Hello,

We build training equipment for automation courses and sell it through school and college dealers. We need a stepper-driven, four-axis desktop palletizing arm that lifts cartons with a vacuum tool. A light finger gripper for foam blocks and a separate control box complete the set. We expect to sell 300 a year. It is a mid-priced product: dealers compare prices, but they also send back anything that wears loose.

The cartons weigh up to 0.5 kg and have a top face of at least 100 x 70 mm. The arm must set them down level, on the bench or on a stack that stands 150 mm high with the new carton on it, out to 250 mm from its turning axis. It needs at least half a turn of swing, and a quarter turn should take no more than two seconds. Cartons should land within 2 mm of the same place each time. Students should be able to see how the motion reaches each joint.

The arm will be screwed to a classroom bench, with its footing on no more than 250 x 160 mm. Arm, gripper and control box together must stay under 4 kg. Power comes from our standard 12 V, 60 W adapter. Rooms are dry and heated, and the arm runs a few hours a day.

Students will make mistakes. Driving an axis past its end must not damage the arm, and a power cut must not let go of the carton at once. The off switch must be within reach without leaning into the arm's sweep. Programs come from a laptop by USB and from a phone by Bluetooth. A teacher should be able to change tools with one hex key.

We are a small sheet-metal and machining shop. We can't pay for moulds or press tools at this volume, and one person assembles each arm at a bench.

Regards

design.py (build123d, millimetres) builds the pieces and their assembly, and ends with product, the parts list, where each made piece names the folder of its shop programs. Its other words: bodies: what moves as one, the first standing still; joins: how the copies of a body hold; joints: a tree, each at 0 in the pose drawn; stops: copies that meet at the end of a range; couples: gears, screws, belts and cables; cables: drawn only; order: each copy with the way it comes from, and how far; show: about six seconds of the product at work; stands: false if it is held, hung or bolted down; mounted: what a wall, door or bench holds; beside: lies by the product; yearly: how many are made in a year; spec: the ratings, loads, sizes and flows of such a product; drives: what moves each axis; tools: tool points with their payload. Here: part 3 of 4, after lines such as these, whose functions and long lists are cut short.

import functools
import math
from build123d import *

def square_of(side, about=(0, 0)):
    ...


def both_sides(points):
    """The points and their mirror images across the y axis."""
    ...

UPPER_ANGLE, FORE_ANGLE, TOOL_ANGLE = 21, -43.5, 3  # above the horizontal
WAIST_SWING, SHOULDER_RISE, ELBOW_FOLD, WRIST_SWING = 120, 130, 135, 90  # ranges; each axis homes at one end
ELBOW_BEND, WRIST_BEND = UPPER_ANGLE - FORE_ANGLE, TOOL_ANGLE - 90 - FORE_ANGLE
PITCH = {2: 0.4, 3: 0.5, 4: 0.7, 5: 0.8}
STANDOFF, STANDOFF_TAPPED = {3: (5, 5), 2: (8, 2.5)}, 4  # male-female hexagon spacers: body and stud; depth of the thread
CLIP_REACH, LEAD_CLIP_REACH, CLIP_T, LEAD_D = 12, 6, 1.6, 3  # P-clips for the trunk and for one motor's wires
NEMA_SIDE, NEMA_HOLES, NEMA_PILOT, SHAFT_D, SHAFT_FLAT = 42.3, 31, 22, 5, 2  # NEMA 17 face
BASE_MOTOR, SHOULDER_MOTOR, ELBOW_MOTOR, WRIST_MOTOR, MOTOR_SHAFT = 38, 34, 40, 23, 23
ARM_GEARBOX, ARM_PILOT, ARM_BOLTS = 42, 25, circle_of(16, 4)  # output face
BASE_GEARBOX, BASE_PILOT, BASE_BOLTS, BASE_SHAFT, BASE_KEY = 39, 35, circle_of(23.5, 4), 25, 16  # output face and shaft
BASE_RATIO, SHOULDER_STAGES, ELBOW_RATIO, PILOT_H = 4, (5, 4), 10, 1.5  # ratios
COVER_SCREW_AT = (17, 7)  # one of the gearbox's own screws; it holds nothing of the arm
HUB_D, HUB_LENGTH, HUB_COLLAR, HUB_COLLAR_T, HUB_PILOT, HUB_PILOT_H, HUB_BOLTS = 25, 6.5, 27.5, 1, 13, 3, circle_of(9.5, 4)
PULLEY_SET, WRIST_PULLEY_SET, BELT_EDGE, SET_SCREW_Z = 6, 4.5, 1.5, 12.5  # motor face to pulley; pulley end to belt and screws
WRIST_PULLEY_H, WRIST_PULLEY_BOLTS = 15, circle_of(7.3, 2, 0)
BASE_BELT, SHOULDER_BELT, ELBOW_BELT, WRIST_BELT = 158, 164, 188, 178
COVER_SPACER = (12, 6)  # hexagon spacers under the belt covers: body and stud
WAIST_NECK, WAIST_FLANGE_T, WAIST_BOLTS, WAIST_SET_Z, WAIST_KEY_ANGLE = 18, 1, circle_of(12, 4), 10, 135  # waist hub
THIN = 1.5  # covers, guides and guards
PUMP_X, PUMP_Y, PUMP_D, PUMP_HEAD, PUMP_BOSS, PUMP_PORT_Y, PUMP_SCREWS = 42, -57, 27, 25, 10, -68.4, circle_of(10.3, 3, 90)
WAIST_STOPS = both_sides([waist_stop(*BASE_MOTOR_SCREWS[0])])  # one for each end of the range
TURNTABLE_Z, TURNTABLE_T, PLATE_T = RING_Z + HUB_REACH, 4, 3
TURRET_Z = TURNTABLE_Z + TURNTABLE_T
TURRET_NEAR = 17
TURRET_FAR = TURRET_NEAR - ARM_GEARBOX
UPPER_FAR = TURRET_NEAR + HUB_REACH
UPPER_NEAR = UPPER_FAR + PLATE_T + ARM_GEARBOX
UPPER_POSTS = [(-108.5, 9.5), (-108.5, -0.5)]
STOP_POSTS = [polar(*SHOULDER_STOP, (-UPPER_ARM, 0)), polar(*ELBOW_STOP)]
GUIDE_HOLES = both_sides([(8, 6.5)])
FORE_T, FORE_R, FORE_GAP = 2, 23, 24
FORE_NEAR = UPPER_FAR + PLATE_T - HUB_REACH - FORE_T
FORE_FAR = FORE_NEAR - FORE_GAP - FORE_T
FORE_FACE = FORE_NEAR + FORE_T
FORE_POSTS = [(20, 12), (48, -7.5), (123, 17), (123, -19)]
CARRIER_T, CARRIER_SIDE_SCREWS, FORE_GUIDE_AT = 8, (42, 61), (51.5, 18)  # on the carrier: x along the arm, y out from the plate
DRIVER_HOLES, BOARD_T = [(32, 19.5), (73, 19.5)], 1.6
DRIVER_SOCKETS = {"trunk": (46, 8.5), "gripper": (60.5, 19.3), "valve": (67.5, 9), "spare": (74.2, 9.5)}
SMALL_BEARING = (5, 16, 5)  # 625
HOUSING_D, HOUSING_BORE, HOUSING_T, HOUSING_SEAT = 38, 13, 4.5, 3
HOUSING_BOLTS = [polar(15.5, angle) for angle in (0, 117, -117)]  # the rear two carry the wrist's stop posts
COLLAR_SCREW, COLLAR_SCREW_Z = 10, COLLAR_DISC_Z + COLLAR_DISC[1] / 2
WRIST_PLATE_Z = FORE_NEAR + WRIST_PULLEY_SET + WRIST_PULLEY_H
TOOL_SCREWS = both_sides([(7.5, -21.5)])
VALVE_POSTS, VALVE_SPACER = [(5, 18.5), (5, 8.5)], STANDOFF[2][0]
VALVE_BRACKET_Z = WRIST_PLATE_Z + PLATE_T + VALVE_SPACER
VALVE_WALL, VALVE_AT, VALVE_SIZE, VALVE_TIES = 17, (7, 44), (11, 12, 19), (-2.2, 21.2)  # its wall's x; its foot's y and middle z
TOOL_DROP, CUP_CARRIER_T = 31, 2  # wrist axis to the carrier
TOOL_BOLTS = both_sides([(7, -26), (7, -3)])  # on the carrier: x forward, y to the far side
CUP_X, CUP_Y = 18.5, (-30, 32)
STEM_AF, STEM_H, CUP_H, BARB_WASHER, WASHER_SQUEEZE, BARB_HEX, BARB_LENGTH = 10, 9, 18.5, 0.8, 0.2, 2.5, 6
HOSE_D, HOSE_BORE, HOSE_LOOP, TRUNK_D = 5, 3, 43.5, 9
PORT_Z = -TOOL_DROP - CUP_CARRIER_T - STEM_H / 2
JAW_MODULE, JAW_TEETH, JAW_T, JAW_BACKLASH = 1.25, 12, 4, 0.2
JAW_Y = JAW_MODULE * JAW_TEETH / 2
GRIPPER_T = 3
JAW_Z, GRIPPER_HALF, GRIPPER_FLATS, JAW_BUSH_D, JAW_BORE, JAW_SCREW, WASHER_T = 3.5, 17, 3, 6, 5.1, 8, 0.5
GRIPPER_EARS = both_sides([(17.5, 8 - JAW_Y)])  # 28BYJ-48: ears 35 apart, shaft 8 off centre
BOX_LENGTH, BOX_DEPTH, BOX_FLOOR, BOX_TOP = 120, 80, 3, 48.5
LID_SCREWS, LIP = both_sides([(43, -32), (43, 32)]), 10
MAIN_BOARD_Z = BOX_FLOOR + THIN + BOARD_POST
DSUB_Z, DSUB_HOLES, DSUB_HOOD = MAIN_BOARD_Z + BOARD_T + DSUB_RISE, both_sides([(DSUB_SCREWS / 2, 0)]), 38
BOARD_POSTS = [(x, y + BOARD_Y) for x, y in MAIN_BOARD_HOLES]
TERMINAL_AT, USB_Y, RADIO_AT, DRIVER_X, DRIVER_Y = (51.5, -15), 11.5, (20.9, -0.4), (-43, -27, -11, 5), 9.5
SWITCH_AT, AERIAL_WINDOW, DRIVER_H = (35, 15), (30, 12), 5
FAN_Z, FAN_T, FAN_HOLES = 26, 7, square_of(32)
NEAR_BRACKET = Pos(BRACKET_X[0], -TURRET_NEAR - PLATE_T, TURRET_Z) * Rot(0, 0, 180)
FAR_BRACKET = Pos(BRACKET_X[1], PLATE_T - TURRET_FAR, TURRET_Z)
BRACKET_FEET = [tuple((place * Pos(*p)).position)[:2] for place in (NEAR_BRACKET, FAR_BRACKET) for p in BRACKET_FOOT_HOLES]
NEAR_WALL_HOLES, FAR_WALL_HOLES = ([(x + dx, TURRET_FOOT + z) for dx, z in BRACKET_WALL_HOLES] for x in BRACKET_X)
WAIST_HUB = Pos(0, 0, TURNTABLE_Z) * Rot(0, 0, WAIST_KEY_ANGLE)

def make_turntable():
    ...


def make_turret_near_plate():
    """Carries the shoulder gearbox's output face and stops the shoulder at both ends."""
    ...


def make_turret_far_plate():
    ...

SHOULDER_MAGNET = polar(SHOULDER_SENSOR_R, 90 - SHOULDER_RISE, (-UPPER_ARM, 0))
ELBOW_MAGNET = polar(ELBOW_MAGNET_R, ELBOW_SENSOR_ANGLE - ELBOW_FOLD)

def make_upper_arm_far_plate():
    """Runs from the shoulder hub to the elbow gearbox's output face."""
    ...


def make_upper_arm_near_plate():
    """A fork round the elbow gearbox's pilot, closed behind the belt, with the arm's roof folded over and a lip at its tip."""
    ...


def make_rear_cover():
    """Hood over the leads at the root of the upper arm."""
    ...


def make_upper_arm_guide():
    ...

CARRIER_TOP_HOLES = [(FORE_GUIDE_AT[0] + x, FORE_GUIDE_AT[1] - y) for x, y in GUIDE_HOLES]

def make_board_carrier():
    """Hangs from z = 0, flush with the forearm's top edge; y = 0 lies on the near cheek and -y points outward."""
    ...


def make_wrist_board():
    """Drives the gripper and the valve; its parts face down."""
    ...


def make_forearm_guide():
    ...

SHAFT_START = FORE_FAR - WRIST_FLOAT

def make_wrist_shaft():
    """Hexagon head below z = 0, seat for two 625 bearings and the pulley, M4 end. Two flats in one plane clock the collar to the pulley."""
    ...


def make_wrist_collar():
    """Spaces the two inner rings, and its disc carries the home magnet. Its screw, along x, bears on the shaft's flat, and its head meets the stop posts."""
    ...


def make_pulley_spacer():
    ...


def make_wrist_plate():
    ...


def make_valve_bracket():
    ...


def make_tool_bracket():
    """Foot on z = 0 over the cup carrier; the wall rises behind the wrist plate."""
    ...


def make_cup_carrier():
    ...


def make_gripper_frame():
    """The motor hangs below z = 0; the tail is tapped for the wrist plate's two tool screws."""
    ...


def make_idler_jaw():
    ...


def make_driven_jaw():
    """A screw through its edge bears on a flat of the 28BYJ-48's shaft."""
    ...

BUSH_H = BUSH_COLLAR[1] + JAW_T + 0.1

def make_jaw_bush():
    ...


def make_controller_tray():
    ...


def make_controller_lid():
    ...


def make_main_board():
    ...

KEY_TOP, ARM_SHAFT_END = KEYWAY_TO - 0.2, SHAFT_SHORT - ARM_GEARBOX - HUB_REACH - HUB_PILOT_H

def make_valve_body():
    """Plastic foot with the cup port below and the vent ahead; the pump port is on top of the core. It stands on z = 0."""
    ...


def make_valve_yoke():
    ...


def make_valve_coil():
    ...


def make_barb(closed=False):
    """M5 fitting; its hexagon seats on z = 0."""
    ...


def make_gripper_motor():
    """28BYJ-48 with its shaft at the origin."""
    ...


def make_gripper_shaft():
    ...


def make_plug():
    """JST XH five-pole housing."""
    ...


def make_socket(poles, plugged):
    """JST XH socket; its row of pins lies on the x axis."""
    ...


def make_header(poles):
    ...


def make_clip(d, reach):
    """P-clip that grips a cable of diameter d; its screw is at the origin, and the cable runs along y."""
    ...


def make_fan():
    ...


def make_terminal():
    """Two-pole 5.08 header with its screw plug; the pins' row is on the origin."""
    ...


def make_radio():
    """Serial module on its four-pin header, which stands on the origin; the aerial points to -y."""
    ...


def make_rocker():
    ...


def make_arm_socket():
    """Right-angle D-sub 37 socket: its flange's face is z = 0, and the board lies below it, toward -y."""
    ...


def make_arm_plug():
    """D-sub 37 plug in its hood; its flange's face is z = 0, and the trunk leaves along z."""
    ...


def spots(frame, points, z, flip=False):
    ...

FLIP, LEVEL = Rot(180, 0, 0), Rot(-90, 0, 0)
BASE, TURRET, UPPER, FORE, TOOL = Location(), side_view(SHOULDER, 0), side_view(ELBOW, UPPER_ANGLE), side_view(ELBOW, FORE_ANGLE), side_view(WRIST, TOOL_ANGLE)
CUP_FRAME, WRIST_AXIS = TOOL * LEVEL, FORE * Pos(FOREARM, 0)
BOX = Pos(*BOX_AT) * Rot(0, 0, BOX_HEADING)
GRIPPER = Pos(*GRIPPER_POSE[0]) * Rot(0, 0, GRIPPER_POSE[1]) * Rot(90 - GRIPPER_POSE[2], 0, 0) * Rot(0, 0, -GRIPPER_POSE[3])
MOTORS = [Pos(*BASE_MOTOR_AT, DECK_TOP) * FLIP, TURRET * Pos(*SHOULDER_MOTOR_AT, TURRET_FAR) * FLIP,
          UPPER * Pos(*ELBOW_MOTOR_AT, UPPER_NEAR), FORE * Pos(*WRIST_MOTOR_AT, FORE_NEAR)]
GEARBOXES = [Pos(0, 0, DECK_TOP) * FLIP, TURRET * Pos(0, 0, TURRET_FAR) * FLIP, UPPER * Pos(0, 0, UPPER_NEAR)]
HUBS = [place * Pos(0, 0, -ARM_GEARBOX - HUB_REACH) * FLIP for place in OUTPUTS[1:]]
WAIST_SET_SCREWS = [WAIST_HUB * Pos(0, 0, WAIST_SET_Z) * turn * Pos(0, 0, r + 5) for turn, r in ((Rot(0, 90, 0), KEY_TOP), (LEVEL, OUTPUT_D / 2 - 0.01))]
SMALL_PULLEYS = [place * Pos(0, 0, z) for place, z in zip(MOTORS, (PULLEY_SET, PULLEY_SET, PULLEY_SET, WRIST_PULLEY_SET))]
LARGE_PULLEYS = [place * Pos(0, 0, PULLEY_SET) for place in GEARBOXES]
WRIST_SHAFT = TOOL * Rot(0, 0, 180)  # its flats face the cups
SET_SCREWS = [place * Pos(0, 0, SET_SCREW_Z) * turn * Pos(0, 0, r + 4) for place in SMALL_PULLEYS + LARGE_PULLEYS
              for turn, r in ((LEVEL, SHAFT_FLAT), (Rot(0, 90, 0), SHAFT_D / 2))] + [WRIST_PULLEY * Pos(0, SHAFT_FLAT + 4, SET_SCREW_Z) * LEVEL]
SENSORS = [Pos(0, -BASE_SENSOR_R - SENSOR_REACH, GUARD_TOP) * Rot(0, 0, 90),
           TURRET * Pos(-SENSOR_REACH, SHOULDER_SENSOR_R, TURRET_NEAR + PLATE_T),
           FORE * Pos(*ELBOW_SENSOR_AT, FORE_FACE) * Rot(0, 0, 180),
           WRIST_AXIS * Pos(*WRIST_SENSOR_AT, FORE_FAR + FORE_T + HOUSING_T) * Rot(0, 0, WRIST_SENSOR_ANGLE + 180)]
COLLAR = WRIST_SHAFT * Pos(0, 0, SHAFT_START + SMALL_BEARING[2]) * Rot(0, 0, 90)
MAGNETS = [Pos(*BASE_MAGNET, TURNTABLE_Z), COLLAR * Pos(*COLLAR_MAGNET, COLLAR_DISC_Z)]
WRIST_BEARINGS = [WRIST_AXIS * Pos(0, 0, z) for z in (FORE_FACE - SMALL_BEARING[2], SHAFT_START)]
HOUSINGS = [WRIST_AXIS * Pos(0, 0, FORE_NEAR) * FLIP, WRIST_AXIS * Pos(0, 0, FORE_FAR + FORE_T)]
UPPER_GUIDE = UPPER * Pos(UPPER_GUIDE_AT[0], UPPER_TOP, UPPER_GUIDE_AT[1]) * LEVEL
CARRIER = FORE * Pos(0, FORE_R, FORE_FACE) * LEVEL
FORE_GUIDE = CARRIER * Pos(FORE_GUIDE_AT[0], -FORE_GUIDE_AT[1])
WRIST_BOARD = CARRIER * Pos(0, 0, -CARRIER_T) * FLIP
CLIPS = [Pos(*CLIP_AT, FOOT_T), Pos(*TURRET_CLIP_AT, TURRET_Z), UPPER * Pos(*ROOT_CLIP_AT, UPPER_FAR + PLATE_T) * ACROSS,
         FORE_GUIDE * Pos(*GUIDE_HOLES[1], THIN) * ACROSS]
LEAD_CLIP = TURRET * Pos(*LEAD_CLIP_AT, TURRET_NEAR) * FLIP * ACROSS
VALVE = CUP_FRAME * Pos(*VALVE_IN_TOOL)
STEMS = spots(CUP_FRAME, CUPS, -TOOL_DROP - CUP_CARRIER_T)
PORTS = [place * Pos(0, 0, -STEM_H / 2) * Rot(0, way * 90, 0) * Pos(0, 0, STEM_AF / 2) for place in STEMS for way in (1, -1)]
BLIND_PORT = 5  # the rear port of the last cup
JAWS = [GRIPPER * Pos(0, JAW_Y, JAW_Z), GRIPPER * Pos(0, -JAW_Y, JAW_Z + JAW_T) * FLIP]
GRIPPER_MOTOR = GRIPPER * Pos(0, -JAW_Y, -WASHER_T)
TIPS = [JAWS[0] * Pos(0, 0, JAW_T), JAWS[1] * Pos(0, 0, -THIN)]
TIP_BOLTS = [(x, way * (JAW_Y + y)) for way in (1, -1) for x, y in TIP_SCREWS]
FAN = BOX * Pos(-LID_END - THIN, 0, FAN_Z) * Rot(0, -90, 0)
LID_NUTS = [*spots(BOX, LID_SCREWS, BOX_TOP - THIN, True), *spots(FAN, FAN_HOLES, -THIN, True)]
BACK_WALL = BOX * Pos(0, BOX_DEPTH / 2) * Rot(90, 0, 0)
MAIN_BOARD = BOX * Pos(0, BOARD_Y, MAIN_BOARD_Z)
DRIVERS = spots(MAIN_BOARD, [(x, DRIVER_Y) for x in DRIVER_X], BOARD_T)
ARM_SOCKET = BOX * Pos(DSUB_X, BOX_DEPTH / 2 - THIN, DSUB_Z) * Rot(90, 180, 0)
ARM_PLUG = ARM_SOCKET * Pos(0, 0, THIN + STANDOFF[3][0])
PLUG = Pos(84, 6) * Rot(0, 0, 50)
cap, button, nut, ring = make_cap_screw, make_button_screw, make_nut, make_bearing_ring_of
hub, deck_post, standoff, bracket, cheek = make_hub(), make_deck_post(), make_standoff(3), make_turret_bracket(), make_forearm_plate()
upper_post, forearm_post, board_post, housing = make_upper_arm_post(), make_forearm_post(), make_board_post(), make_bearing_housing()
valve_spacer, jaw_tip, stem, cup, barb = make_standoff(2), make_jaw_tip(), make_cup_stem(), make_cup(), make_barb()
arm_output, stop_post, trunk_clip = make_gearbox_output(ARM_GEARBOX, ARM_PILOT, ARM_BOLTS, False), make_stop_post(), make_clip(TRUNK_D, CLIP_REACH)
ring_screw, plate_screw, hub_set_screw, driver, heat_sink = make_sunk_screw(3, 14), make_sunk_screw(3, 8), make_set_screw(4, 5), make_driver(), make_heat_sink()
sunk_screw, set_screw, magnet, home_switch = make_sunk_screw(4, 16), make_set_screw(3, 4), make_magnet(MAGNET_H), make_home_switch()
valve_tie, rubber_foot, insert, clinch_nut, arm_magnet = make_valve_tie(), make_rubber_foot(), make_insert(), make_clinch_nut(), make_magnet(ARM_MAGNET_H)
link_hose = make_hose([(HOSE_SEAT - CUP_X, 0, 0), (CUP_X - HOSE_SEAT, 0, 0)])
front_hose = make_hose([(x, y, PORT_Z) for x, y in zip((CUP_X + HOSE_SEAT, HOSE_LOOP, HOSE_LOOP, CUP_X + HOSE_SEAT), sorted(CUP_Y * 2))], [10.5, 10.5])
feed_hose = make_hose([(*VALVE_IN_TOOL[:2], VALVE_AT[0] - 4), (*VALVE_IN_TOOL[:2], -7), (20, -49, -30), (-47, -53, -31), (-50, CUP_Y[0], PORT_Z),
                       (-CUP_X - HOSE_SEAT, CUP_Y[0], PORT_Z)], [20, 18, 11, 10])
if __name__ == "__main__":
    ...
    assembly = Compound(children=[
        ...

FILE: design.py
        *[place * trunk_clip for place in CLIPS],  # Trunk clip
        LEAD_CLIP * make_clip(LEAD_D, LEAD_CLIP_REACH),  # Lead clip-1
        *[place * Pos(0, 0, CLIP_T) * button(3, 6) for place in (*CLIPS, LEAD_CLIP)],  # Clip screw
        Pos(0, 0, TURNTABLE_Z) * make_turntable(),  # Turntable-1
        *[place * cap(3, 10) for place in spots(WAIST_HUB, WAIST_BOLTS, TURNTABLE_T)],  # Turntable screw
        *[place * ring(3.2, 7, WASHER_T) for place in spots(BASE, WAIST_STOPS, TURNTABLE_Z - WASHER_T)],  # Stop washer
        *[place * cap(3, 4) for place in spots(BASE, WAIST_STOPS, TURNTABLE_Z - WASHER_T, True)],  # Stop screw
        *[place * bracket for place in (NEAR_BRACKET, FAR_BRACKET)],  # Turret bracket
        *[place * button(3, 6) for place in spots(BASE, BRACKET_FEET, TURRET_Z + PLATE_T)],  # Bracket foot screw
        *[place * cap(3, 10) for place in spots(TURRET, NEAR_WALL_HOLES, TURRET_NEAR + 2 * PLATE_T) + spots(TURRET, FAR_WALL_HOLES, TURRET_FAR - 2 * PLATE_T, True)],  # Bracket screw
        *[place * nut(3) for place in spots(TURRET, NEAR_WALL_HOLES, TURRET_NEAR, True) + spots(TURRET, FAR_WALL_HOLES, TURRET_FAR)],  # Bracket nut
        TURRET * Pos(0, 0, TURRET_NEAR) * make_turret_near_plate(),  # Turret near plate-1
        TURRET * Pos(0, 0, TURRET_FAR - PLATE_T) * make_turret_far_plate(),  # Turret far plate-1
        *[place * cap(3, 6) for unit in MOTORS[1:3] for place in spots(unit, square_of(NEMA_HOLES), PLATE_T)],  # Motor screw
        *[place * cap(3, 6) for place in spots(MOTORS[3], square_of(NEMA_HOLES), FORE_T)[1:3]],  # Motor screw
        *[place * cap(3, 8) for place in spots(GEARBOXES[1], square_of(NEMA_HOLES), PLATE_T) + spots(GEARBOXES[2], square_of(NEMA_HOLES), PLATE_T)[::3]],  # Gearbox screw
        *[place * button(3, 8) for place in spots(GEARBOXES[2], square_of(NEMA_HOLES), PLATE_T)[1:3]],  # Gearbox low screw
        GEARBOXES[2] * Pos(*COVER_SCREW_AT) * button(3, 6),  # Gearbox cover screw-1
        *[place * button(3, 8) for unit in GEARBOXES[1:] for place in spots(unit, ARM_BOLTS, -ARM_GEARBOX - PLATE_T, True)],  # Output face screw
        UPPER * Pos(0, 0, UPPER_FAR) * make_upper_arm_far_plate(),  # Upper arm far plate-1
        UPPER * Pos(0, 0, UPPER_NEAR) * make_upper_arm_near_plate(),  # Upper arm near plate-1
        *[place * cap(3, 8) for place in spots(HUBS[0], HUB_BOLTS, PLATE_T) + spots(HUBS[1], HUB_BOLTS, FORE_T)],  # Hub screw
        *[place * stop_post for place in spots(UPPER, STOP_POSTS, UPPER_FAR, True) + spots(HOUSINGS[0], HOUSING_BOLTS[1:], HOUSING_T)],  # Stop post
        *[place * cap(3, 10) for place in spots(UPPER, STOP_POSTS, UPPER_FAR + PLATE_T)],  # Stop post screw, thread lock
        *[place * upper_post for place in spots(UPPER, UPPER_POSTS, UPPER_FAR + PLATE_T)],  # Upper arm post
        *[place * cap(3, 8) for place in spots(UPPER, UPPER_POSTS, UPPER_FAR, True)],  # Upper post screw
        UPPER * Pos(0, 0, UPPER_NEAR + PLATE_T) * make_rear_cover(),  # Rear cover-1
        *[place * cap(3, 10) for place in spots(UPPER, UPPER_POSTS, UPPER_NEAR + PLATE_T + THIN)],  # Cover screw
        UPPER_GUIDE * make_upper_arm_guide(),  # Upper arm guide-1
        FORE_GUIDE * make_forearm_guide(),  # Forearm guide-1
        *[place * button(3, 5) for place in spots(UPPER_GUIDE, GUIDE_HOLES, THIN) + spots(FORE_GUIDE, GUIDE_HOLES[:1], THIN)],  # Guide screw
        *[FORE * Pos(0, 0, z) * cheek for z in (FORE_NEAR, FORE_FAR)],  # Forearm plate
        *[place * forearm_post for place in spots(FORE, FORE_POSTS, FORE_FAR + FORE_T)],  # Forearm post
        *[place * cap(3, 8) for place in spots(FORE, FORE_POSTS, FORE_FACE) + spots(FORE, FORE_POSTS, FORE_FAR, True)],  # Forearm post screw
        CARRIER * make_board_carrier(),  # Board carrier-1
        *[place * insert for place in spots(CARRIER, [(x, -y) for x, y in CARRIER_TOP_HOLES], 0)],  # Insert
        *[FORE * Pos(x, FORE_R - CARRIER_T / 2, FORE_FACE) * FLIP * insert for x in CARRIER_SIDE_SCREWS],  # Insert
        *[FORE * Pos(x, FORE_R - CARRIER_T / 2, FORE_NEAR) * FLIP * cap(3, 6) for x in CARRIER_SIDE_SCREWS],  # Carrier screw
        WRIST_BOARD * make_wrist_board(),  # Wrist board-1
        WRIST_BOARD * Pos(*DRIVER_SOCKETS["trunk"], BOARD_T) * make_socket(7, True),  # Trunk socket-1
        WRIST_BOARD * Pos(*DRIVER_SOCKETS["gripper"], BOARD_T) * make_socket(5, False),  # Gripper socket-1
        WRIST_BOARD * Pos(*DRIVER_SOCKETS["valve"], BOARD_T) * make_socket(2, True),  # Valve socket-1
        WRIST_BOARD * Pos(*DRIVER_SOCKETS["spare"], BOARD_T) * make_header(4),  # Spare header-1
        *[place * cap(3, 14) for place in spots(WRIST_BOARD, DRIVER_HOLES, -CARRIER_T, True)],  # Wrist board screw
        *[place * nut(3, 1.6) for place in spots(WRIST_BOARD, DRIVER_HOLES, BOARD_T)],  # Wrist board nut
        *[place * housing for place in HOUSINGS],  # Bearing housing
        *[place * button(3, 10) for place in spots(HOUSINGS[0], HOUSING_BOLTS[:1], -FORE_T, True) + spots(HOUSINGS[1], HOUSING_BOLTS, -FORE_T, True)],  # Housing screw
        *[place * nut(3) for place in spots(HOUSINGS[0], HOUSING_BOLTS[:1], HOUSING_T) + spots(HOUSINGS[1], HOUSING_BOLTS, HOUSING_T)],  # Housing nut
        *[place * button(3, 12) for place in spots(HOUSINGS[0], HOUSING_BOLTS[1:], -FORE_T, True)],  # Wrist stop screw, thread lock
        *[place * ring(9.1, *SMALL_BEARING[1:]) for place in WRIST_BEARINGS],  # Wrist bearing outer
        *[place * ring(SMALL_BEARING[0], 8.5, SMALL_BEARING[2]) for place in WRIST_BEARINGS],  # Wrist bearing inner
        WRIST_SHAFT * Pos(0, 0, SHAFT_START) * make_wrist_shaft(),  # Wrist shaft-1
        COLLAR * make_wrist_collar(),  # Wrist collar-1
        COLLAR * Pos(SHAFT_FLAT + COLLAR_SCREW, 0, COLLAR_SCREW_Z) * Rot(0, 90, 0) * cap(3, COLLAR_SCREW),  # Collar screw, thread lock-1
        TOOL * Pos(0, 0, FORE_FACE) * make_pulley_spacer(),  # Pulley spacer-1
        TOOL * Pos(0, 0, WRIST_PLATE_Z) * make_wrist_plate(),  # Wrist plate-1
        TOOL * Pos(0, 0, WRIST_PLATE_Z + PLATE_T) * nut(4, 1.8),  # Wrist locknut-1
        *[place * plate_screw for place in spots(TOOL, WRIST_PULLEY_BOLTS, WRIST_PLATE_Z + PLATE_T)],  # Wrist plate screw
        *[place * home_switch for place in SENSORS],  # Home switch
        SENSORS[0] * Pos(0, 0, 1) * cap(2, 5),  # Base switch screw-1
        *[place * Pos(0, 0, 1) * cap(2, 4) for place in SENSORS[1:]],  # Switch screw
        SENSORS[0] * Pos(0, 0, -THIN) * FLIP * nut(2),  # Switch nut-1
        *[place * magnet for place in MAGNETS],  # Home magnet
        *[place * arm_magnet for place in spots(UPPER, [SHOULDER_MAGNET, ELBOW_MAGNET], UPPER_FAR + PLATE_T, True)],  # Arm home magnet
        *[place * valve_spacer for place in spots(TOOL, VALVE_POSTS, WRIST_PLATE_Z + PLATE_T)],  # Valve spacer
        TOOL * Pos(0, 0, VALVE_BRACKET_Z) * make_valve_bracket(),  # Valve bracket-1
        *[place * cap(2, 5) for place in spots(TOOL, VALVE_POSTS, VALVE_BRACKET_Z + THIN)],  # Valve bracket screw
        VALVE * make_valve_body(),  # Valve body-1
        VALVE * make_valve_yoke(),  # Valve yoke-1
        VALVE * make_valve_coil(),  # Valve coil-1
        *[VALVE * Pos(0, 0, z) * valve_tie for z in VALVE_TIES],  # Valve tie
        CUP_FRAME * Pos(0, 0, -TOOL_DROP) * make_tool_bracket(),  # Tool bracket-1
        *[place * cap(3, 6) for place in spots(TOOL, TOOL_SCREWS, WRIST_PLATE_Z + PLATE_T)],  # Tool screw
        CUP_FRAME * Pos(0, 0, -TOOL_DROP - CUP_CARRIER_T) * make_cup_carrier(),  # Cup carrier-1
        *[place * cap(3, 8) for place in spots(CUP_FRAME, TOOL_BOLTS, -TOOL_DROP - CUP_CARRIER_T, True)],  # Cup carrier screw
        *[place * nut(3) for place in spots(CUP_FRAME, TOOL_BOLTS, PLATE_T - TOOL_DROP)],  # Cup carrier nut
        *[place * stem for place in STEMS],  # Cup stem
        *[place * Pos(0, 0, CUP_CARRIER_T) * nut(5) for place in STEMS],  # Stem nut
        *[place * Pos(0, 0, -STEM_H) * cup for place in STEMS],  # Suction cup
        *[place * ring(5.05, 8, BARB_WASHER + WASHER_SQUEEZE) for place in PORTS],  # Sealing washer
        *[place * Pos(0, 0, BARB_WASHER) * barb for k, place in enumerate(PORTS) if k != BLIND_PORT],  # Hose barb
        PORTS[BLIND_PORT] * Pos(0, 0, BARB_WASHER) * make_barb(True),  # Port plug-1
        *[CUP_FRAME * Pos(0, y, PORT_Z) * link_hose for y in CUP_Y],  # Link hose
        CUP_FRAME * front_hose,  # Front hose-1
        CUP_FRAME * feed_hose,  # Feed hose-1
        GRIPPER * make_gripper_frame(),  # Gripper frame-1
        GRIPPER_MOTOR * make_gripper_motor(),  # Gripper motor-1
        GRIPPER_MOTOR * make_gripper_shaft(),  # Gripper motor shaft-1
        *[place * ring(3.2, 7, WASHER_T) for place in spots(GRIPPER, GRIPPER_EARS, -WASHER_T)],  # Gripper motor washer
        *[place * cap(3, 8) for place in spots(GRIPPER, GRIPPER_EARS, -WASHER_T - 0.8, True)],  # Gripper motor screw
        JAWS[1] * Pos(0, GRIPPER_FLATS / 2 + JAW_SCREW, JAW_T / 2) * LEVEL * cap(2, JAW_SCREW),  # Jaw screw, thread lock-1
        GRIPPER * Pos(0, JAW_Y, GRIPPER_T) * make_jaw_bush(),  # Jaw bush-1
        GRIPPER * Pos(0, JAW_Y, GRIPPER_T + BUSH_H) * ring(3.2, 7, WASHER_T),  # Pivot washer-1
        GRIPPER * Pos(0, JAW_Y, GRIPPER_T + BUSH_H + WASHER_T) * cap(3, 8),  # Pivot screw, thread lock-1
        JAWS[0] * make_idler_jaw(),  # Idler jaw-1
        JAWS[1] * make_driven_jaw(),  # Driven jaw-1
        *[place * jaw_tip for place in TIPS],  # Jaw tip
        *[place * cap(2, 8) for place in spots(GRIPPER, TIP_BOLTS, JAW_Z, True)],  # Tip screw
        *[place * nut(2) for place in spots(GRIPPER, TIP_BOLTS, JAW_Z + JAW_T + THIN)],  # Tip nut
        PLUG * make_plug(),  # Gripper plug-1
        BOX * make_controller_tray(),  # Controller tray-1
        BOX * make_controller_lid(),  # Controller lid-1
        *[place * button(3, 5) for place in spots(BOX, LID_SCREWS, BOX_TOP + THIN)],  # Lid screw
        *[place * rubber_foot for place in spots(BOX, both_sides([(44, -26), (44, 26)]), BOX_FLOOR)],  # Rubber foot
        *[place * board_post for place in spots(BOX, BOARD_POSTS, BOX_FLOOR + THIN)],  # Board post
        *[place * button(3, 6) for place in spots(BOX, BOARD_POSTS, BOX_FLOOR, True) + spots(BOX, BOARD_POSTS, MAIN_BOARD_Z + BOARD_T)],  # Board post screw
        MAIN_BOARD * make_main_board(),  # Main board-1
        MAIN_BOARD * Pos(*TERMINAL_AT, BOARD_T) * make_terminal(),  # Supply terminal-1
        MAIN_BOARD * Pos(*RADIO_AT, BOARD_T) * make_radio(),  # Bluetooth module-1
        *[place * driver for place in DRIVERS],  # Stepper driver
        *[place * Pos(0, 0, DRIVER_H) * heat_sink for place in DRIVERS],  # Driver heat sink
        BACK_WALL * Pos(*SWITCH_AT) * FLIP * make_rocker(),  # Power switch-1
        ARM_SOCKET * make_arm_socket(),  # Arm socket-1
        *[place * standoff for place in spots(ARM_SOCKET, DSUB_HOLES, THIN)],  # Jack screw
        ARM_PLUG * make_arm_plug(),  # Arm plug-1
        *[place * cap(3, 5) for place in spots(ARM_PLUG, DSUB_HOLES, THIN)],  # Plug screw
        *[place * clinch_nut for place in LID_NUTS],  # Clinch nut
        FAN * make_fan(),  # Fan-1
        *[place * button(3, 10) for place in spots(FAN, FAN_HOLES, FAN_T)],  # Fan screw
    ])

# ================================================================ product
def each(name, *span):
    """Names of copies: the first, the first n, or from a to b."""
    first, last = (1, *span)[-2:] if span else (1, 1)
    return [f"{name}-{k}" for k in range(first, last + 1)]


def ones(*names):
    return [f"{name}-1" for name in names]


def point(frame, *p):
    return [round(v, 3) for v in (frame * Pos(*p)).position]


def way(frame, *d):
    return [round(v, 5) for v in (frame * Pos(*d)).position - frame.position]


def made(name, material, finish):
    return {name: {"folder": name.lower().replace(" ", "_"), "material": material, "finish": finish}}


def bought(name, finish, *pieces, **more):
    return {piece: {"bought": name, "finish": finish, **more} for piece in pieces}


def tapped(d, points, start, end):
    return [{"male": False, "d": d, "pitch": PITCH[d], "from": [*p, start], "to": [*p, end]} for p in points]


def motor(name, label, length, grams, back=()):
    threads = tapped(3, square_of(NEMA_HOLES), 0, -5) + tapped(3, back, -length, 6 - length)
    return {**bought(label, "black paint", f"{name} motor stator", material="steel", grams=round(0.8 * grams), threads=threads),
            **bought(label, "stainless steel", f"{name} motor rotor", material="steel", grams=round(0.2 * grams))}


def gearbox(name, label, length, bolts, end=()):
    return {**bought(label, "aluminium", f"{name} gearbox input housing", material="aluminium", grams=50, threads=tapped(3, [*square_of(NEMA_HOLES), COVER_SCREW_AT], 0, -7)),
            **bought(label, "blackened steel", f"{name} gearbox ring gear", material="steel", grams=75),
            **bought(label, "aluminium", f"{name} gearbox output housing", material="aluminium", grams=55, threads=tapped(3, bolts, -length, 6.5 - length)),
            **bought(label, "stainless steel", f"{name} gearbox sun shaft", material="steel", grams=20),
            **bought(label, "stainless steel", f"{name} gearbox planet carrier", material="steel", grams=90, threads=tapped(4, end, ARM_SHAFT_END, ARM_SHAFT_END + 9))}


def standoffs(d, grams, *names, size=None):
    body, stud = size or STANDOFF[d]
    threads = [{"male": True, "d": d, "pitch": PITCH[d], "from": [0, 0, 0], "to": [0, 0, -stud]}, *tapped(d, [(0, 0)], body, body - STANDOFF_TAPPED)]
    return bought(f"hexagon spacer M{d} x {body}, male-female", "zinc steel", *names, material="steel", grams=grams, threads=threads)


def set_screw_threads(hub):
    return [{"male": False, "d": 3, "pitch": PITCH[3], "from": [x * hub / 2, y * hub / 2, SET_SCREW_Z], "to": [x * SHAFT_D / 2, y * SHAFT_D / 2, SET_SCREW_Z]} for x, y in ((1, 0), (0, 1))]


PLATE, SHEET, BRIGHT, GREY, BLACK, SILICONE = "aluminium 6061-T6", "aluminium 5052-H32", "aluminium", "grey anodised", "blackened steel", "#c4d0ec plastic"
CLEAR_SHEET = "PETG", "#dce8ee plastic"
BARB_THREAD = [{"male": True, "d": 5, "pitch": PITCH[5], "from": [0, 0, 0], "to": [0, 0, -3.8]}]
pieces = {
    **made("Foot", PLATE, "black anodised"), **made("Lower deck", PLATE, GREY), **made("Deck post", PLATE, GREY), **made("Upper deck", PLATE, GREY),
    **made("Bearing ring", PLATE, BRIGHT), **made("Hub", "aluminium 7075-T6", BRIGHT), **made("Pump guard", SHEET, BRIGHT), **made("Stop post", PLATE, "black anodised"),
    **made("Waist hub", "aluminium 7075-T6", BRIGHT), **made("Outer spacer", PLATE, BRIGHT), **made("Inner spacer", PLATE, BRIGHT),
    **made("Turntable", PLATE, BRIGHT), **made("Turret bracket", SHEET, BRIGHT), **made("Turret near plate", PLATE, BRIGHT), **made("Turret far plate", PLATE, BRIGHT),
    **made("Upper arm far plate", PLATE, BRIGHT), **made("Upper arm near plate", SHEET, BRIGHT), **made("Upper arm post", PLATE, BRIGHT), **made("Rear cover", SHEET, BRIGHT),
    **made("Upper arm guide", SHEET, BRIGHT), **made("Forearm guide", SHEET, BRIGHT), **made("Forearm plate", PLATE, BRIGHT), **made("Forearm post", PLATE, BRIGHT),
    **made("Board carrier", "PETG", "black plastic"), **made("Wrist board", "FR4", "black plastic"), **made("Bearing housing", PLATE, "black anodised"),
    **made("Wrist shaft", "stainless steel 303", "stainless steel"), **made("Wrist collar", PLATE, "black anodised"), **made("Pulley spacer", PLATE, BRIGHT),
    **made("Wrist plate", PLATE, BRIGHT), **made("Valve bracket", SHEET, BRIGHT), **made("Tool bracket", SHEET, BRIGHT),
    **made("Cup carrier", SHEET, BRIGHT), **made("Gripper frame", SHEET, BRIGHT), **made("Jaw bush", "brass C360", "brass"), **made("Idler jaw", PLATE, BRIGHT),
    **made("Driven jaw", PLATE, BRIGHT), **made("Jaw tip", PLATE, BRIGHT), **made("Controller tray", SHEET, BRIGHT), **made("Controller lid", SHEET, BRIGHT),
    **made("Board post", PLATE, BRIGHT), **made("Main board", "FR4", "green plastic"), **made("Pump bracket", SHEET, BRIGHT),
    **made("Base belt cover", *CLEAR_SHEET), **made("Shoulder belt cover", *CLEAR_SHEET), **made("Elbow belt cover", *CLEAR_SHEET), **made("Wrist belt cover", *CLEAR_SHEET),
    **motor("Base", "stepper motor NEMA 17, 42 x 38, 0.4 N m, 1.2 A, rear cap tapped M3", BASE_MOTOR, 260, square_of(NEMA_HOLES)),
    **motor("Shoulder", "stepper motor NEMA 17, 42 x 34, 0.32 N m, 1.3 A", SHOULDER_MOTOR, 230),
    **motor("Elbow", "stepper motor NEMA 17, 42 x 40, 0.42 N m, 1.2 A", ELBOW_MOTOR, 280),
    **motor("Wrist", "stepper motor NEMA 17, 42 x 23, 0.18 N m, 1 A", WRIST_MOTOR, 130),
    **gearbox("Base", "planetary gearbox PLF42 4:1 with input shaft", BASE_GEARBOX, BASE_BOLTS),
    **gearbox("Shoulder", "two-stage planetary gearbox FLE42 20:1, 10 N m, with input shaft", ARM_GEARBOX, ARM_BOLTS, end=[(0, 0)]),
    **gearbox("Elbow", "planetary gearbox FLE42 10:1 with input shaft", ARM_GEARBOX, ARM_BOLTS, end=[(0, 0)]),
    **bought("GT2 pulley 20 teeth, bore 5", BRIGHT, "Motor pulley", material="aluminium", grams=6, threads=set_screw_threads(16)),
    **bought("GT2 pulley 16 teeth, bore 5", BRIGHT, "Wrist motor pulley", material="aluminium", grams=5, threads=set_screw_threads(15)),
    **bought("GT2 pulley 48 teeth, bore 5", BRIGHT, "Gearbox pulley", material="aluminium", grams=23, threads=set_screw_threads(20)),
    **bought("GT2 pulley 48 teeth, bore 5, tapped hub face", BRIGHT, "Wrist pulley", material="aluminium", grams=21,
             threads=tapped(3, WRIST_PULLEY_BOLTS, WRIST_PULLEY_H, WRIST_PULLEY_H - 7) + set_screw_threads(20)[1:]),
    **{f"{name} belt": {"bought": f"toothed belt GT2 {length} x 6", "finish": "black rubber", "material": "rubber", "grams": 2}
       for name, length in (("Base", BASE_BELT), ("Shoulder", SHOULDER_BELT), ("Elbow", ELBOW_BELT), ("Wrist", WRIST_BELT))},
    **bought("crossed roller bearing CRBT305, 30 x 41 x 5", "steel", "Base bearing outer", "Base bearing inner", material="steel", grams=11),
    **bought("BEARING 625", "steel", "Wrist bearing outer", "Wrist bearing inner"),
    **bought("diaphragm vacuum pump 370, 5 V 0.4 A, with suppression capacitor", "white plastic", "Pump head", material="ABS", grams=17, threads=tapped(2, PUMP_SCREWS, 0, -7)),
    **bought("diaphragm vacuum pump 370, 5 V 0.4 A, with suppression capacitor", "#6f7b86 paint", "Pump motor", material="steel", grams=48),
    **bought("3-way solenoid valve 5 V 220 mA", "white plastic", "Valve body", material="POM", grams=4),
    **bought("3-way solenoid valve 5 V 220 mA", "zinc steel", "Valve yoke", material="steel", grams=5),
    **bought("3-way solenoid valve 5 V 220 mA", "#1230d8 plastic", "Valve coil", material="copper", grams=7),
    **bought("cable tie 2.5 x 100", "black plastic", "Valve tie", material="PA6", grams=0.2),
    **bought("P-clip 9 mm", "black plastic", "Trunk clip", material="PA6", grams=1), **bought("P-clip 3 mm", "black plastic", "Lead clip", material="PA6", grams=0.4),
    **standoffs(3, 1, "Guard spacer", "Jack screw"), **standoffs(2, 0.8, "Valve spacer"),
    **standoffs(3, 2.5, "Cover spacer", size=COVER_SPACER),
    **bought("Hall home switch A3144, 5 V, with locating peg", "black plastic", "Home switch", material="PA6", grams=1),
    **bought("MAGNET 4x4", "nickel", "Home magnet"), **bought("MAGNET 4x5", "nickel", "Arm home magnet"),
    **bought("suction cup holder M5 with two side ports", "nickel", "Cup stem", material="brass", grams=7,
             threads=[{"male": True, "d": 5, "pitch": PITCH[5], "from": [0, 0, 0], "to": [0, 0, 9]},
                      {"male": False, "d": 5, "pitch": PITCH[5], "from": [-STEM_AF / 2, 0, -STEM_H / 2], "to": [STEM_AF / 2, 0, -STEM_H / 2]}]),
    **bought("bellows suction cup 20 mm, silicone", "#b9c2d6 plastic", "Suction cup", material="silicone", grams=2),
    **bought("hose barb M5 x 3 mm", "nickel", "Hose barb", material="brass", grams=1.5, threads=BARB_THREAD),
    **bought("blanking plug M5", "nickel", "Port plug", material="brass", grams=1.5, threads=BARB_THREAD),
    **bought("sealing washer 5 x 8 x 1, silicone", "#b8483a plastic", "Sealing washer", material="silicone", grams=0.05),
    **{name: {"bought": f"silicone hose 3 x 5, {length} long", "finish": SILICONE, "material": "silicone", "tube": HOSE_D}
       for name, length in (("Link hose", 20), ("Front hose", 86), ("Feed hose", 133))},
    **bought("geared stepper motor 28BYJ-48, 5 V, 64:1", "#4a4d52 paint", "Gripper motor", material="steel", grams=31),
    **bought("geared stepper motor 28BYJ-48, 5 V, 64:1", "brass", "Gripper motor shaft", material="brass", grams=2),
    **bought("plug JST XH 5-pole", "white plastic", "Gripper plug", material="PA6", grams=0.5),
    **bought("pluggable terminal block 5.08, 2-pole, 12 A", "#3fb27f plastic", "Supply terminal", material="PA6", grams=4),
    **bought("Bluetooth serial module HC-06 on a carrier with level shifter, 5 V 40 mA", "#23449a plastic", "Bluetooth module", material="FR4", grams=3),
    **bought("stepper driver module A4988", "#c8302c plastic", "Stepper driver", material="FR4", grams=2),
    **bought("stick-on heat sink 9 x 9 x 10", BRIGHT, "Driver heat sink", material="aluminium", grams=1),
    **bought("D-sub 37 socket, right-angle, 5 A a contact", "nickel", "Arm socket", material="PBT", grams=20, threads=tapped(3, DSUB_HOLES, 0, -6)),
    **bought("D-sub 37 plug with hood and cable clamp", "black plastic", "Arm plug", material="PBT", grams=30),
    **bought("socket JST XH 7-pole with its plug", "white plastic", "Trunk socket", material="PA6", grams=1.2),
    **bought("socket JST XH 5-pole", "white plastic", "Gripper socket", material="PA6", grams=0.5),
    **bought("socket JST XH 2-pole with its plug", "white plastic", "Valve socket", material="PA6", grams=0.4),
    **bought("pin header 1 x 4, 2.54", "nickel", "Spare header", material="PBT", grams=0.3), **bought("SWITCH rocker", "black plastic", "Power switch"),
    **bought("fan 40 x 7, 12 V 1 W", "black plastic", "Fan", material="PBT", grams=14), **bought("FOOT 10x3", "black rubber", "Rubber foot"),
    **bought("ISO10642 M4x16", "zinc steel", "Foot screw"), **bought("ISO4032 M4", "zinc steel", "Foot nut"), **bought("ISO10511 M4", "zinc steel", "Wrist locknut"),
    **bought("ISO4032 M3", "zinc steel", "Bracket nut", "Housing nut", "Cup carrier nut"), **bought("ISO10511 M3", "zinc steel", "Wrist board nut"), **bought("CLINCH M3", "zinc steel", "Clinch nut"),
    **bought("ISO4032 M5", "zinc steel", "Stem nut"), **bought("ISO4032 M2", "zinc steel", "Tip nut", "Switch nut"), **bought("INSERT M3x4", "brass", "Insert"),
    **bought("ISO7089 M3", "zinc steel", "Stop washer", "Pivot washer", "Gripper motor washer"), **bought("washer DIN 7349 M4", "zinc steel", "Hub washer", material="steel"),
    **bought("ISO4026 M3x4", BLACK, "Pulley set screw, thread lock"), **bought("ISO4026 M4x5", BLACK, "Hub set screw, thread lock"),
    **bought("ISO10642 M3x14", BLACK, "Ring screw"), **bought("ISO10642 M3x8", BLACK, "Wrist plate screw"),
    **bought("ISO4762 M3x5", BLACK, "Guard screw", "Pump bracket screw", "Plug screw"),
    **bought("ISO4762 M3x10", BLACK, "Deck screw", "Deck post screw", "Turntable screw", "Bracket screw", "Cover screw", "Stop post screw, thread lock", "Collar screw, thread lock"),
    **bought("ISO4762 M3x8", BLACK, "Base drive screw", "Gearbox screw", "Hub screw", "Upper post screw", "Forearm post screw", "Cup carrier screw",
             "Gripper motor screw", "Pivot screw, thread lock"),
    **bought("ISO4762 M3x6", BLACK, "Motor screw", "Carrier screw", "Tool screw"), **bought("ISO4762 M3x4", BLACK, "Stop screw"), **bought("ISO4762 M3x14", BLACK, "Wrist board screw"),
    **bought("ISO4762 M2x4", BLACK, "Switch screw"), **bought("ISO4762 M2x5", "stainless steel", "Base switch screw", "Valve bracket screw"),
    **bought("ISO4762 M2x8", "stainless steel", "Tip screw", "Jaw screw, thread lock", "Pump screw"),
    **bought("ISO7380 M4x8", BLACK, "Hub end screw, thread lock"), **bought("ISO7380 M3x10", BLACK, "Housing screw", "Fan screw"),
    **bought("ISO7380 M3x12", BLACK, "Wrist stop screw, thread lock"),
    **bought("ISO7380 M3x8", BLACK, "Gearbox low screw", "Output face screw"), **bought("ISO7380 M3x5", BLACK, "Guide screw", "Lid screw", "Belt cover screw"),
    **bought("ISO7380 M3x6", BLACK, "Clip screw", "Bracket foot screw", "Gearbox cover screw", "Board post screw"),
}

BASE_CASES, SHOULDER_CASES, ELBOW_CASES = ([f"{name} gearbox {part}-1" for part in ("input housing", "ring gear", "output housing")] for name in ("Base", "Shoulder", "Elbow"))
shafts = lambda name: ones(f"{name} gearbox sun shaft", f"{name} gearbox planet carrier")
clip_set = lambda k: [f"Trunk clip-{k}" if k < 5 else "Lead clip-1", f"Clip screw-{k}"]
hub_set = lambda k: [f"Hub-{k}", f"Hub washer-{k}", f"Hub end screw, thread lock-{k}"]
set_screws = lambda k: each("Pulley set screw, thread lock", 2 * k - 1, 2 * k)
cover_set = lambda name, k: [f"{name} belt cover-1", *each("Cover spacer", 2 * k - 1, 2 * k), *each("Belt cover screw", 2 * k - 1, 2 * k)]
WRIST_SET_SCREW = f"Pulley set screw, thread lock-{len(SET_SCREWS)}"
switch_set = lambda k: [f"Home switch-{k}", f"Switch screw-{k - 1}" if k > 1 else "Base switch screw-1"]
VALVE_PARTS, BOARD_SOCKETS = ones("Valve body", "Valve yoke", "Valve coil"), ones("Trunk socket", "Gripper socket", "Valve socket", "Spare header")
MODULES = [*ones("Supply terminal", "Bluetooth module", "Arm socket"), *each("Stepper driver", 4)]

bodies = {
    "base": ["Foot-1"],
    "base rotor": ["Base motor rotor-1", "Motor pulley-1", *set_screws(1)],
    "base input": ["Base gearbox sun shaft-1", "Gearbox pulley-1", *set_screws(5)],
    "turret": [*ones("Base gearbox planet carrier", "Base bearing inner", "Turntable", "Home magnet", "Turret near plate", "Turret far plate",
                     "Shoulder motor stator", "Shoulder belt", "Waist hub", "Inner spacer"), *each("Hub set screw, thread lock", 2), *clip_set(2), *clip_set(5),
               *each("Stop washer", 2), *each("Stop screw", 2), *each("Turntable screw", 4), *each("Turret bracket", 2), *each("Bracket foot screw", 4),
               *each("Bracket screw", 4), *each("Bracket nut", 4), *SHOULDER_CASES, *each("Motor screw", 4), *each("Gearbox screw", 4), *each("Output face screw", 4), *switch_set(2),
               *cover_set("Shoulder", 2)],
    "shoulder rotor": ["Shoulder motor rotor-1", "Motor pulley-2", *set_screws(2)],
    "shoulder input": ["Shoulder gearbox sun shaft-1", "Gearbox pulley-2", *set_screws(6)],
    "upper arm": [*ones("Shoulder gearbox planet carrier", "Upper arm far plate", "Upper arm near plate", "Rear cover", "Upper arm guide", "Elbow motor stator", "Elbow belt",
                        "Gearbox cover screw"), *hub_set(1), *each("Hub screw", 4), *ELBOW_CASES, *each("Motor screw", 5, 8), *each("Gearbox screw", 5, 6),
                  *each("Gearbox low screw", 2), *each("Output face screw", 5, 8), *each("Upper arm post", 2), *each("Upper post screw", 2), *each("Cover screw", 2),
                  *each("Guide screw", 2), *each("Arm home magnet", 2), *each("Stop post", 2), *each("Stop post screw, thread lock", 2), *clip_set(3),
                  *cover_set("Elbow", 3)],
    "elbow rotor": ["Elbow motor rotor-1", "Motor pulley-3", *set_screws(3)],
    "elbow input": ["Elbow gearbox sun shaft-1", "Gearbox pulley-3", *set_screws(7)],
    "forearm": ["Elbow gearbox planet carrier-1", *hub_set(2), *each("Hub screw", 5, 8), *each("Forearm plate", 2), *each("Forearm post", 4), *each("Forearm post screw", 8),
                *ones("Wrist motor stator", "Wrist belt", "Board carrier", "Wrist board", "Forearm guide"), *each("Motor screw", 9, 10), *cover_set("Wrist", 4), *each("Insert", 4), *each("Carrier screw", 2),
                *each("Wrist board screw", 2), *each("Wrist board nut", 2), "Guide screw-3", *clip_set(4), *BOARD_SOCKETS, *each("Bearing housing", 2), *each("Housing screw", 4),
                *each("Housing nut", 4), *each("Stop post", 3, 4), *each("Wrist stop screw, thread lock", 2), *each("Wrist bearing outer", 2), *switch_set(3), *switch_set(4)],
    "wrist rotor": ["Wrist motor rotor-1", "Wrist motor pulley-1", *set_screws(4)],
    "tool": [*ones("Wrist shaft", "Wrist collar", "Pulley spacer", "Wrist pulley", "Wrist plate", "Wrist locknut", "Valve bracket", "Tool bracket", "Cup carrier", "Port plug",
                   "Front hose", "Feed hose", "Collar screw, thread lock"), WRIST_SET_SCREW, "Home magnet-2", *each("Wrist bearing inner", 2),
             *each("Wrist plate screw", 2), *each("Valve spacer", 2),
             *each("Valve bracket screw", 2), *VALVE_PARTS, *each("Valve tie", 2), *each("Tool screw", 2), *each("Cup carrier screw", 4), *each("Cup carrier nut", 4),
             *each("Cup stem", 4), *each("Stem nut", 4), *each("Suction cup", 4), *each("Sealing washer", 8), *each("Hose barb", 7), *each("Link hose", 2)],
    "driven jaw": ["Gripper motor shaft-1", "Driven jaw-1", "Jaw screw, thread lock-1", "Jaw tip-2", *each("Tip screw", 3, 4), *each("Tip nut", 3, 4)],
    "idler jaw": ["Idler jaw-1", "Jaw tip-1", *each("Tip screw", 2), *each("Tip nut", 2)],
}

joins = [
    *[[f"Wrist bearing outer-{k}", f"Bearing housing-{k}", "glue"] for k in (1, 2)],  # retaining compound, which cures with the locknut tight
    ["Home magnet-1", "Turntable-1", "glue"], ["Home magnet-2", "Wrist collar-1", "glue"],
    *[[magnet, "Upper arm far plate-1", "glue"] for magnet in each("Arm home magnet", 2)],
    *[[insert, "Board carrier-1", "press"] for insert in each("Insert", 4)],  # knurled, and melted in
    *[[nut, "Controller tray-1" if k < 4 else "Controller lid-1", "press"] for k, nut in enumerate(each("Clinch nut", 8))],
    *[[tie, held, "tie"] for tie in each("Valve tie", 2) for held in ones("Valve body", "Valve bracket")],
    # cups and hoses are stretched over barbs
    *[[f"Suction cup-{k}", f"Cup stem-{k}", "press"] for k in (1, 2, 3, 4)],
    *[[hose, f"Hose barb-{k}", "press"] for hose, ends in (("Link hose-1", (2, 6)), ("Link hose-2", (4, 5)), ("Front hose-1", (1, 3)), ("Feed hose-1", (7,))) for k in ends],
    ["Feed hose-1", "Valve body-1", "press"],
    *[[foot, "Controller tray-1", "glue"] for foot in each("Rubber foot", 4)],
    # the plugs of the terminal and of the XH sockets pull out of their soldered halves
    *[[part, "Main board-1", "solder"] for part in MODULES], *[[part, "Wrist board-1", "solder"] for part in BOARD_SOCKETS],
    *[[f"Driver heat sink-{k}", f"Stepper driver-{k}", "glue"] for k in (1, 2, 3, 4)],  # by its thermal tape
    ["Power switch-1", "Controller tray-1", "snap"],
]


def hinge(name, on, moves, frame, span=None):
    return {"name": name, "type": "hinge", "on": on, "moves": moves, "at": point(frame, 0, 0, 0), "axis": way(frame, 0, 0, 1), **({"range": span} if span else {})}


def spinner(name, on, frame, against):
    """A shaft's hinge, turning the same way as the joint that it drives."""
    return hinge(name, on, name, frame * Rot(180 * against, 0, 0))


joints = [
    hinge("waist", "base", "turret", Pos(0, 0, TURNTABLE_Z), [-WAIST_SWING, WAIST_SWING]),
    hinge("shoulder", "turret", "upper arm", TURRET * Pos(0, 0, TURRET_NEAR), [-UPPER_ANGLE, SHOULDER_RISE - UPPER_ANGLE]),
    hinge("elbow", "upper arm", "forearm", UPPER * Pos(0, 0, UPPER_FAR), [ELBOW_BEND - ELBOW_FOLD, ELBOW_BEND]),
    hinge("wrist", "forearm", "tool", TOOL * Pos(0, 0, FORE_NEAR - FORE_GAP / 2), [-WRIST_SWING - WRIST_BEND, WRIST_SWING - WRIST_BEND]),
    spinner("base input", "base", GEARBOXES[0], True), spinner("base rotor", "base", MOTORS[0], True),
    spinner("shoulder input", "turret", GEARBOXES[1], True), spinner("shoulder rotor", "turret", MOTORS[1], True),
    spinner("elbow input", "upper arm", GEARBOXES[2], False), spinner("elbow rotor", "upper arm", MOTORS[2], False),
    spinner("wrist rotor", "forearm", MOTORS[3], False),
    hinge("grip", "base", "driven jaw", GRIPPER * Pos(0, -JAW_Y), [-30, 0]), hinge("idler jaw", "base", "idler jaw", JAWS[0]),
]

couples = [
    *[{"follows": f"{name} input", "drive": joint, "ratio": ratio, "between": shafts(name.capitalize()), "unit": True}
      for name, joint, ratio in (("base", "waist", BASE_RATIO), ("shoulder", "shoulder", math.prod(SHOULDER_STAGES)), ("elbow", "elbow", ELBOW_RATIO))],
    *[{"follows": f"{name} rotor", "drive": f"{name} input", "between": [f"Motor pulley-{k}", f"Gearbox pulley-{k}"], "belt": f"{name.capitalize()} belt-1"}
      for k, name in enumerate(("base", "shoulder", "elbow"), 1)],
    {"follows": "wrist rotor", "drive": "wrist", "between": ones("Wrist motor pulley", "Wrist pulley"), "belt": "Wrist belt-1"},
    {"follows": "idler jaw", "drive": "grip", "ratio": -1, "between": ones("Idler jaw", "Driven jaw")},
]

# Peak is the motor's holding torque at its set current (waist 1.2 A, shoulder 1.1, elbow 0.9, wrist 1) through the belt (2.4:1, at the wrist 3:1; 97%)
# and the gearbox (88%, the shoulder's two stages 82%). At full speed the shoulder keeps 60% of that, 6 N m, against 3.8 for the stretched arm with its load.
# Without current the arm sinks onto its stops or the bench, so it is parked at home, where it leans on the shoulder's stop, before it is switched off.
drives = [
    {"joint": "waist", "by": ones("Base motor stator", "Base motor rotor"), "rated": 1.5, "peak": 3.2, "speed": 60},
    {"joint": "shoulder", "by": ones("Shoulder motor stator", "Shoulder motor rotor"), "rated": 5, "peak": 10, "speed": 45},
    {"joint": "elbow", "by": ones("Elbow motor stator", "Elbow motor rotor"), "rated": 2.5, "peak": 6.5, "speed": 60},
    {"joint": "wrist", "by": ones("Wrist motor stator", "Wrist motor rotor"), "rated": 0.4, "peak": 0.52, "speed": 90},
    {"joint": "grip", "by": ones("Gripper motor", "Gripper motor shaft"), "rated": 0.03, "peak": 0.034, "speed": 60},
]


# ---------------------------------------------------------------- order of assembly
def put(copies, direction=None, travel=40):
    return {"put": [copies] if isinstance(copies, str) else copies, **({"from": direction, "travel": travel} if direction else {})}


def laid(copy, how):
    return {"put": [copy], "in_place": how}


def group(name, *steps):
    return {"group": name, "steps": list(steps)}


def belt_steps(k, name, small, large):
    """An endless belt won't pass the flanges: it is hung over the two loose pulleys, and the three slide on together, down to a spacing gauge."""
    out, screws = way(MOTORS[k], 0, 0, 1), [(k + 1, SMALL_PULLEYS[k]), *[(k + 5, place) for place in LARGE_PULLEYS[k:k + 1]]]
    return [group(f"{name} stage", put(large), put(small, out, 20), laid(f"{name.capitalize()} belt-1", "wound")), put(f"@{name} stage", out, 35),
            *[put(screw, way(place, *d), 8) for n, place in screws for screw, d in zip(set_screws(n), ((0, 1, 0), (1, 0, 0)))]]


def cover_steps(name, k, side):
    cover, *fixings = cover_set(name, k)
    return [put(fixings[:2], side, 15), put(cover, side, 20), put(fixings[2:], side, 10)]


def one_by_one(copies, direction, travel=20):
    return [put(copy, direction, travel) for copy in copies]


ABOVE, BELOW, NEAR, FAR = [0, 0, 1], [0, 0, -1], [0, -1, 0], [0, 1, 0]
FORE_UP, FORE_DOWN, TOOL_UP, TOOL_DOWN, TOOL_FORWARD = way(FORE, 0, 1, 0), way(FORE, 0, -1, 0), way(TOOL, 0, 1, 0), way(TOOL, 0, -1, 0), way(TOOL, 1, 0, 0)
FACE, BACK = way(GRIPPER, 0, 0, 1), way(GRIPPER, 0, 0, -1)
# Belts are tensioned by sliding each motor in its slots. The screws of hubs, gearboxes, brackets and posts get thread lock too
order = [
    put("Foot-1"), put("Lower deck-1", ABOVE), put(each("Foot screw", 4), BELOW, 20), put(each("Foot nut", 4), ABOVE, 10),
    put(each("Deck post", 4), ABOVE, 10), put(each("Deck post screw", 4), BELOW, 15), *one_by_one(clip_set(1), ABOVE),
    group("base drive", put("Upper deck-1"), put(ones("Base motor stator", "Base motor rotor"), ABOVE),
          put([*BASE_CASES, *shafts("Base")], ABOVE), put(each("Base drive screw", 8), BELOW, 12),
          *belt_steps(0, "base", "Motor pulley-1", "Gearbox pulley-1"), *cover_steps("Base", 1, BELOW)),
    put("@base drive", ABOVE), put(each("Deck screw", 4), ABOVE, 70),
    group("waist bearing", put("Waist hub-1"), put(ones("Base bearing outer", "Base bearing inner"), ABOVE, 25), put("Inner spacer-1", ABOVE, 25)),
    *one_by_one(["Outer spacer-1", "@waist bearing", "Bearing ring-1"], ABOVE, 30), put(each("Ring screw", 4), ABOVE, 15), put(each("Guard spacer", 6), ABOVE, 10),
    {"put": ["Pump bracket-1"], "path": [[0, 0, 1], [40, 0, 0]]}, put(each("Pump bracket screw", 2), ABOVE, 15), put(ones("Pump head", "Pump motor"), FAR, 16), put(each("Pump screw", 3), NEAR, 10),
    group("guard", put("Pump guard-1"), *one_by_one(switch_set(1), ABOVE), put("Switch nut-1", BELOW, 6)),
    put("@guard", ABOVE, 60), put(each("Guard screw", 4), ABOVE, 15),
    group("turntable", put("Turntable-1"), put("Home magnet-1", BELOW, 6), put(each("Stop washer", 2), BELOW, 8), put(each("Stop screw", 2), BELOW, 8)),
    put("@turntable", ABOVE, 20), put(each("Turntable screw", 4), ABOVE, 15),
    *[put(screw, way(place, 0, 0, 1), 8) for screw, place in zip(each("Hub set screw, thread lock", 2), WAIST_SET_SCREWS)], *one_by_one(clip_set(2), ABOVE),
    group("near cheek", put("Turret near plate-1"), put("Turret bracket-1", NEAR), put(each("Bracket screw", 2), NEAR, 15), put(each("Bracket nut", 2), FAR, 10),
          *one_by_one(switch_set(2), NEAR), *one_by_one(clip_set(5), FAR)),
    group("turret", put("Turret far plate-1"), put("Turret bracket-2", FAR), put(each("Bracket screw", 3, 4), FAR, 15), put(each("Bracket nut", 3, 4), NEAR, 10),
          put([*SHOULDER_CASES, *shafts("Shoulder")], NEAR), put(each("Gearbox screw", 4), FAR, 12),
          put(ones("Shoulder motor stator", "Shoulder motor rotor"), NEAR, 80), put(each("Motor screw", 4), FAR, 12),
          put("@near cheek", NEAR), put(each("Output face screw", 4), NEAR, 12), *one_by_one(hub_set(1), NEAR)),
    put("@turret", ABOVE, 20), put(each("Bracket foot screw", 4), ABOVE, 8),
    *belt_steps(1, "shoulder", "Motor pulley-2", "Gearbox pulley-2"), *cover_steps("Shoulder", 2, FAR),
    group("elbow motor", put("Upper arm near plate-1"), put(ones("Elbow motor stator", "Elbow motor rotor"), FAR, 50), put(each("Motor screw", 5, 8), NEAR, 12),
          put("Upper arm guide-1", way(UPPER, 0, 1, 0), 20), put(each("Guide screw", 2), way(UPPER, 0, 1, 0), 20)),
    group("upper arm", put("Upper arm far plate-1"), put(each("Arm home magnet", 2), FAR, 6),
          put(each("Stop post", 2), FAR, 10), put(each("Stop post screw, thread lock", 2), NEAR, 12), *one_by_one(clip_set(3), NEAR),
          put([*ELBOW_CASES, *shafts("Elbow")], NEAR), put(each("Output face screw", 5, 8), FAR, 12), *one_by_one(hub_set(2), FAR),
          put(each("Upper arm post", 2), NEAR, 10), put(each("Upper post screw", 2), FAR, 12),
          {"put": ["@elbow motor"], "path": [[0, -3, 0], way(UPPER, 0, 4, 0), [0, -75, 0]]},
          put([*each("Gearbox screw", 5, 6), *each("Gearbox low screw", 2), "Gearbox cover screw-1"], NEAR, 12),
          *belt_steps(2, "elbow", "Motor pulley-3", "Gearbox pulley-3"), *cover_steps("Elbow", 3, NEAR)),
    put("@upper arm", NEAR), put(each("Hub screw", 4), NEAR, 12), put("Rear cover-1", NEAR, 30), put(each("Cover screw", 2), NEAR, 15),
    group("fitted board", put("Wrist board-1"), put(BOARD_SOCKETS, FORE_DOWN, 10)),
    group("wrist board", put("Board carrier-1"), put(each("Insert", 2), FORE_UP, 8), put(each("Insert", 3, 4), FAR, 8), put("@fitted board", FORE_DOWN, 10),
          put(each("Wrist board screw", 2), FORE_UP, 15), put(each("Wrist board nut", 2), FORE_DOWN, 8), *one_by_one(["Forearm guide-1", "Guide screw-3", *clip_set(4)], FORE_UP)),
    *[group(f"wrist bearing {k}", put(f"Bearing housing-{k}"), put([f"Wrist bearing outer-{k}", f"Wrist bearing inner-{k}"], side, 8)) for k, side in ((1, NEAR), (2, FAR))],
    group("forearm", put("Forearm plate-1"), put("@wrist bearing 1", FAR, 10), put("Housing screw-1", NEAR, 15), put("Housing nut-1", FAR, 8),
          put(each("Stop post", 3, 4), FAR, 10), put(each("Wrist stop screw, thread lock", 2), NEAR, 15),
          put(ones("Wrist motor stator", "Wrist motor rotor"), FAR), put(each("Motor screw", 9, 10), NEAR, 12), put(each("Cover spacer", 7, 8), NEAR, 15), put(each("Forearm post", 4), FAR, 10),
          put(each("Forearm post screw", 4), NEAR, 12), *one_by_one(switch_set(3), NEAR), put("@wrist board", NEAR), put(each("Carrier screw", 2), FAR, 10)),
    put("@forearm", FAR), put(each("Hub screw", 5, 8), FAR, 12),
    group("collar", put("Wrist collar-1"), put("Home magnet-2", FAR, 6)),
    group("far cheek", put("Forearm plate-2"), put("@wrist bearing 2", NEAR, 10), put(each("Housing screw", 2, 4), FAR, 15), put(each("Housing nut", 2, 4), NEAR, 8),
          *one_by_one(switch_set(4), NEAR), put("Wrist shaft-1", FAR, 70), put("@collar", NEAR, 60)),
    put("@far cheek", FAR, 70), put(each("Forearm post screw", 5, 8), FAR, 12), put("Collar screw, thread lock-1", TOOL_DOWN, 12),
    put("Pulley spacer-1", NEAR, 35), *belt_steps(3, "wrist", "Wrist motor pulley-1", "Wrist pulley-1"), put(WRIST_SET_SCREW, TOOL_DOWN, 10),
    *cover_steps("Wrist", 4, NEAR)[1:],  # its spacers already hold the motor
    *one_by_one(ones("Wrist plate", "Wrist locknut"), NEAR), put(each("Wrist plate screw", 2), NEAR, 12), put(each("Valve spacer", 2), NEAR, 10),
    group("valve", put("Valve bracket-1"), put(VALVE_PARTS, TOOL_FORWARD, 15), *[laid(tie, "tied") for tie in each("Valve tie", 2)]),
    put("@valve", NEAR, 30), put(each("Valve bracket screw", 2), NEAR, 15),
    *[group(f"cup {k + 1}", put(f"Cup stem-{k + 1}"),
            *[put(copy, way(PORTS[n], 0, 0, 1), 8) for n in (2 * k, 2 * k + 1)
              for copy in (f"Sealing washer-{n + 1}", "Port plug-1" if n == BLIND_PORT else f"Hose barb-{n + (n < BLIND_PORT)}")],
            put(f"Suction cup-{k + 1}", TOOL_DOWN, 10)) for k in range(4)],
    *[group(f"cup pair {k}", put(f"@cup {5 - k}"), put(f"Link hose-{k}", TOOL_FORWARD, 10), put(f"@cup {k}", TOOL_FORWARD, 10)) for k in (1, 2)],
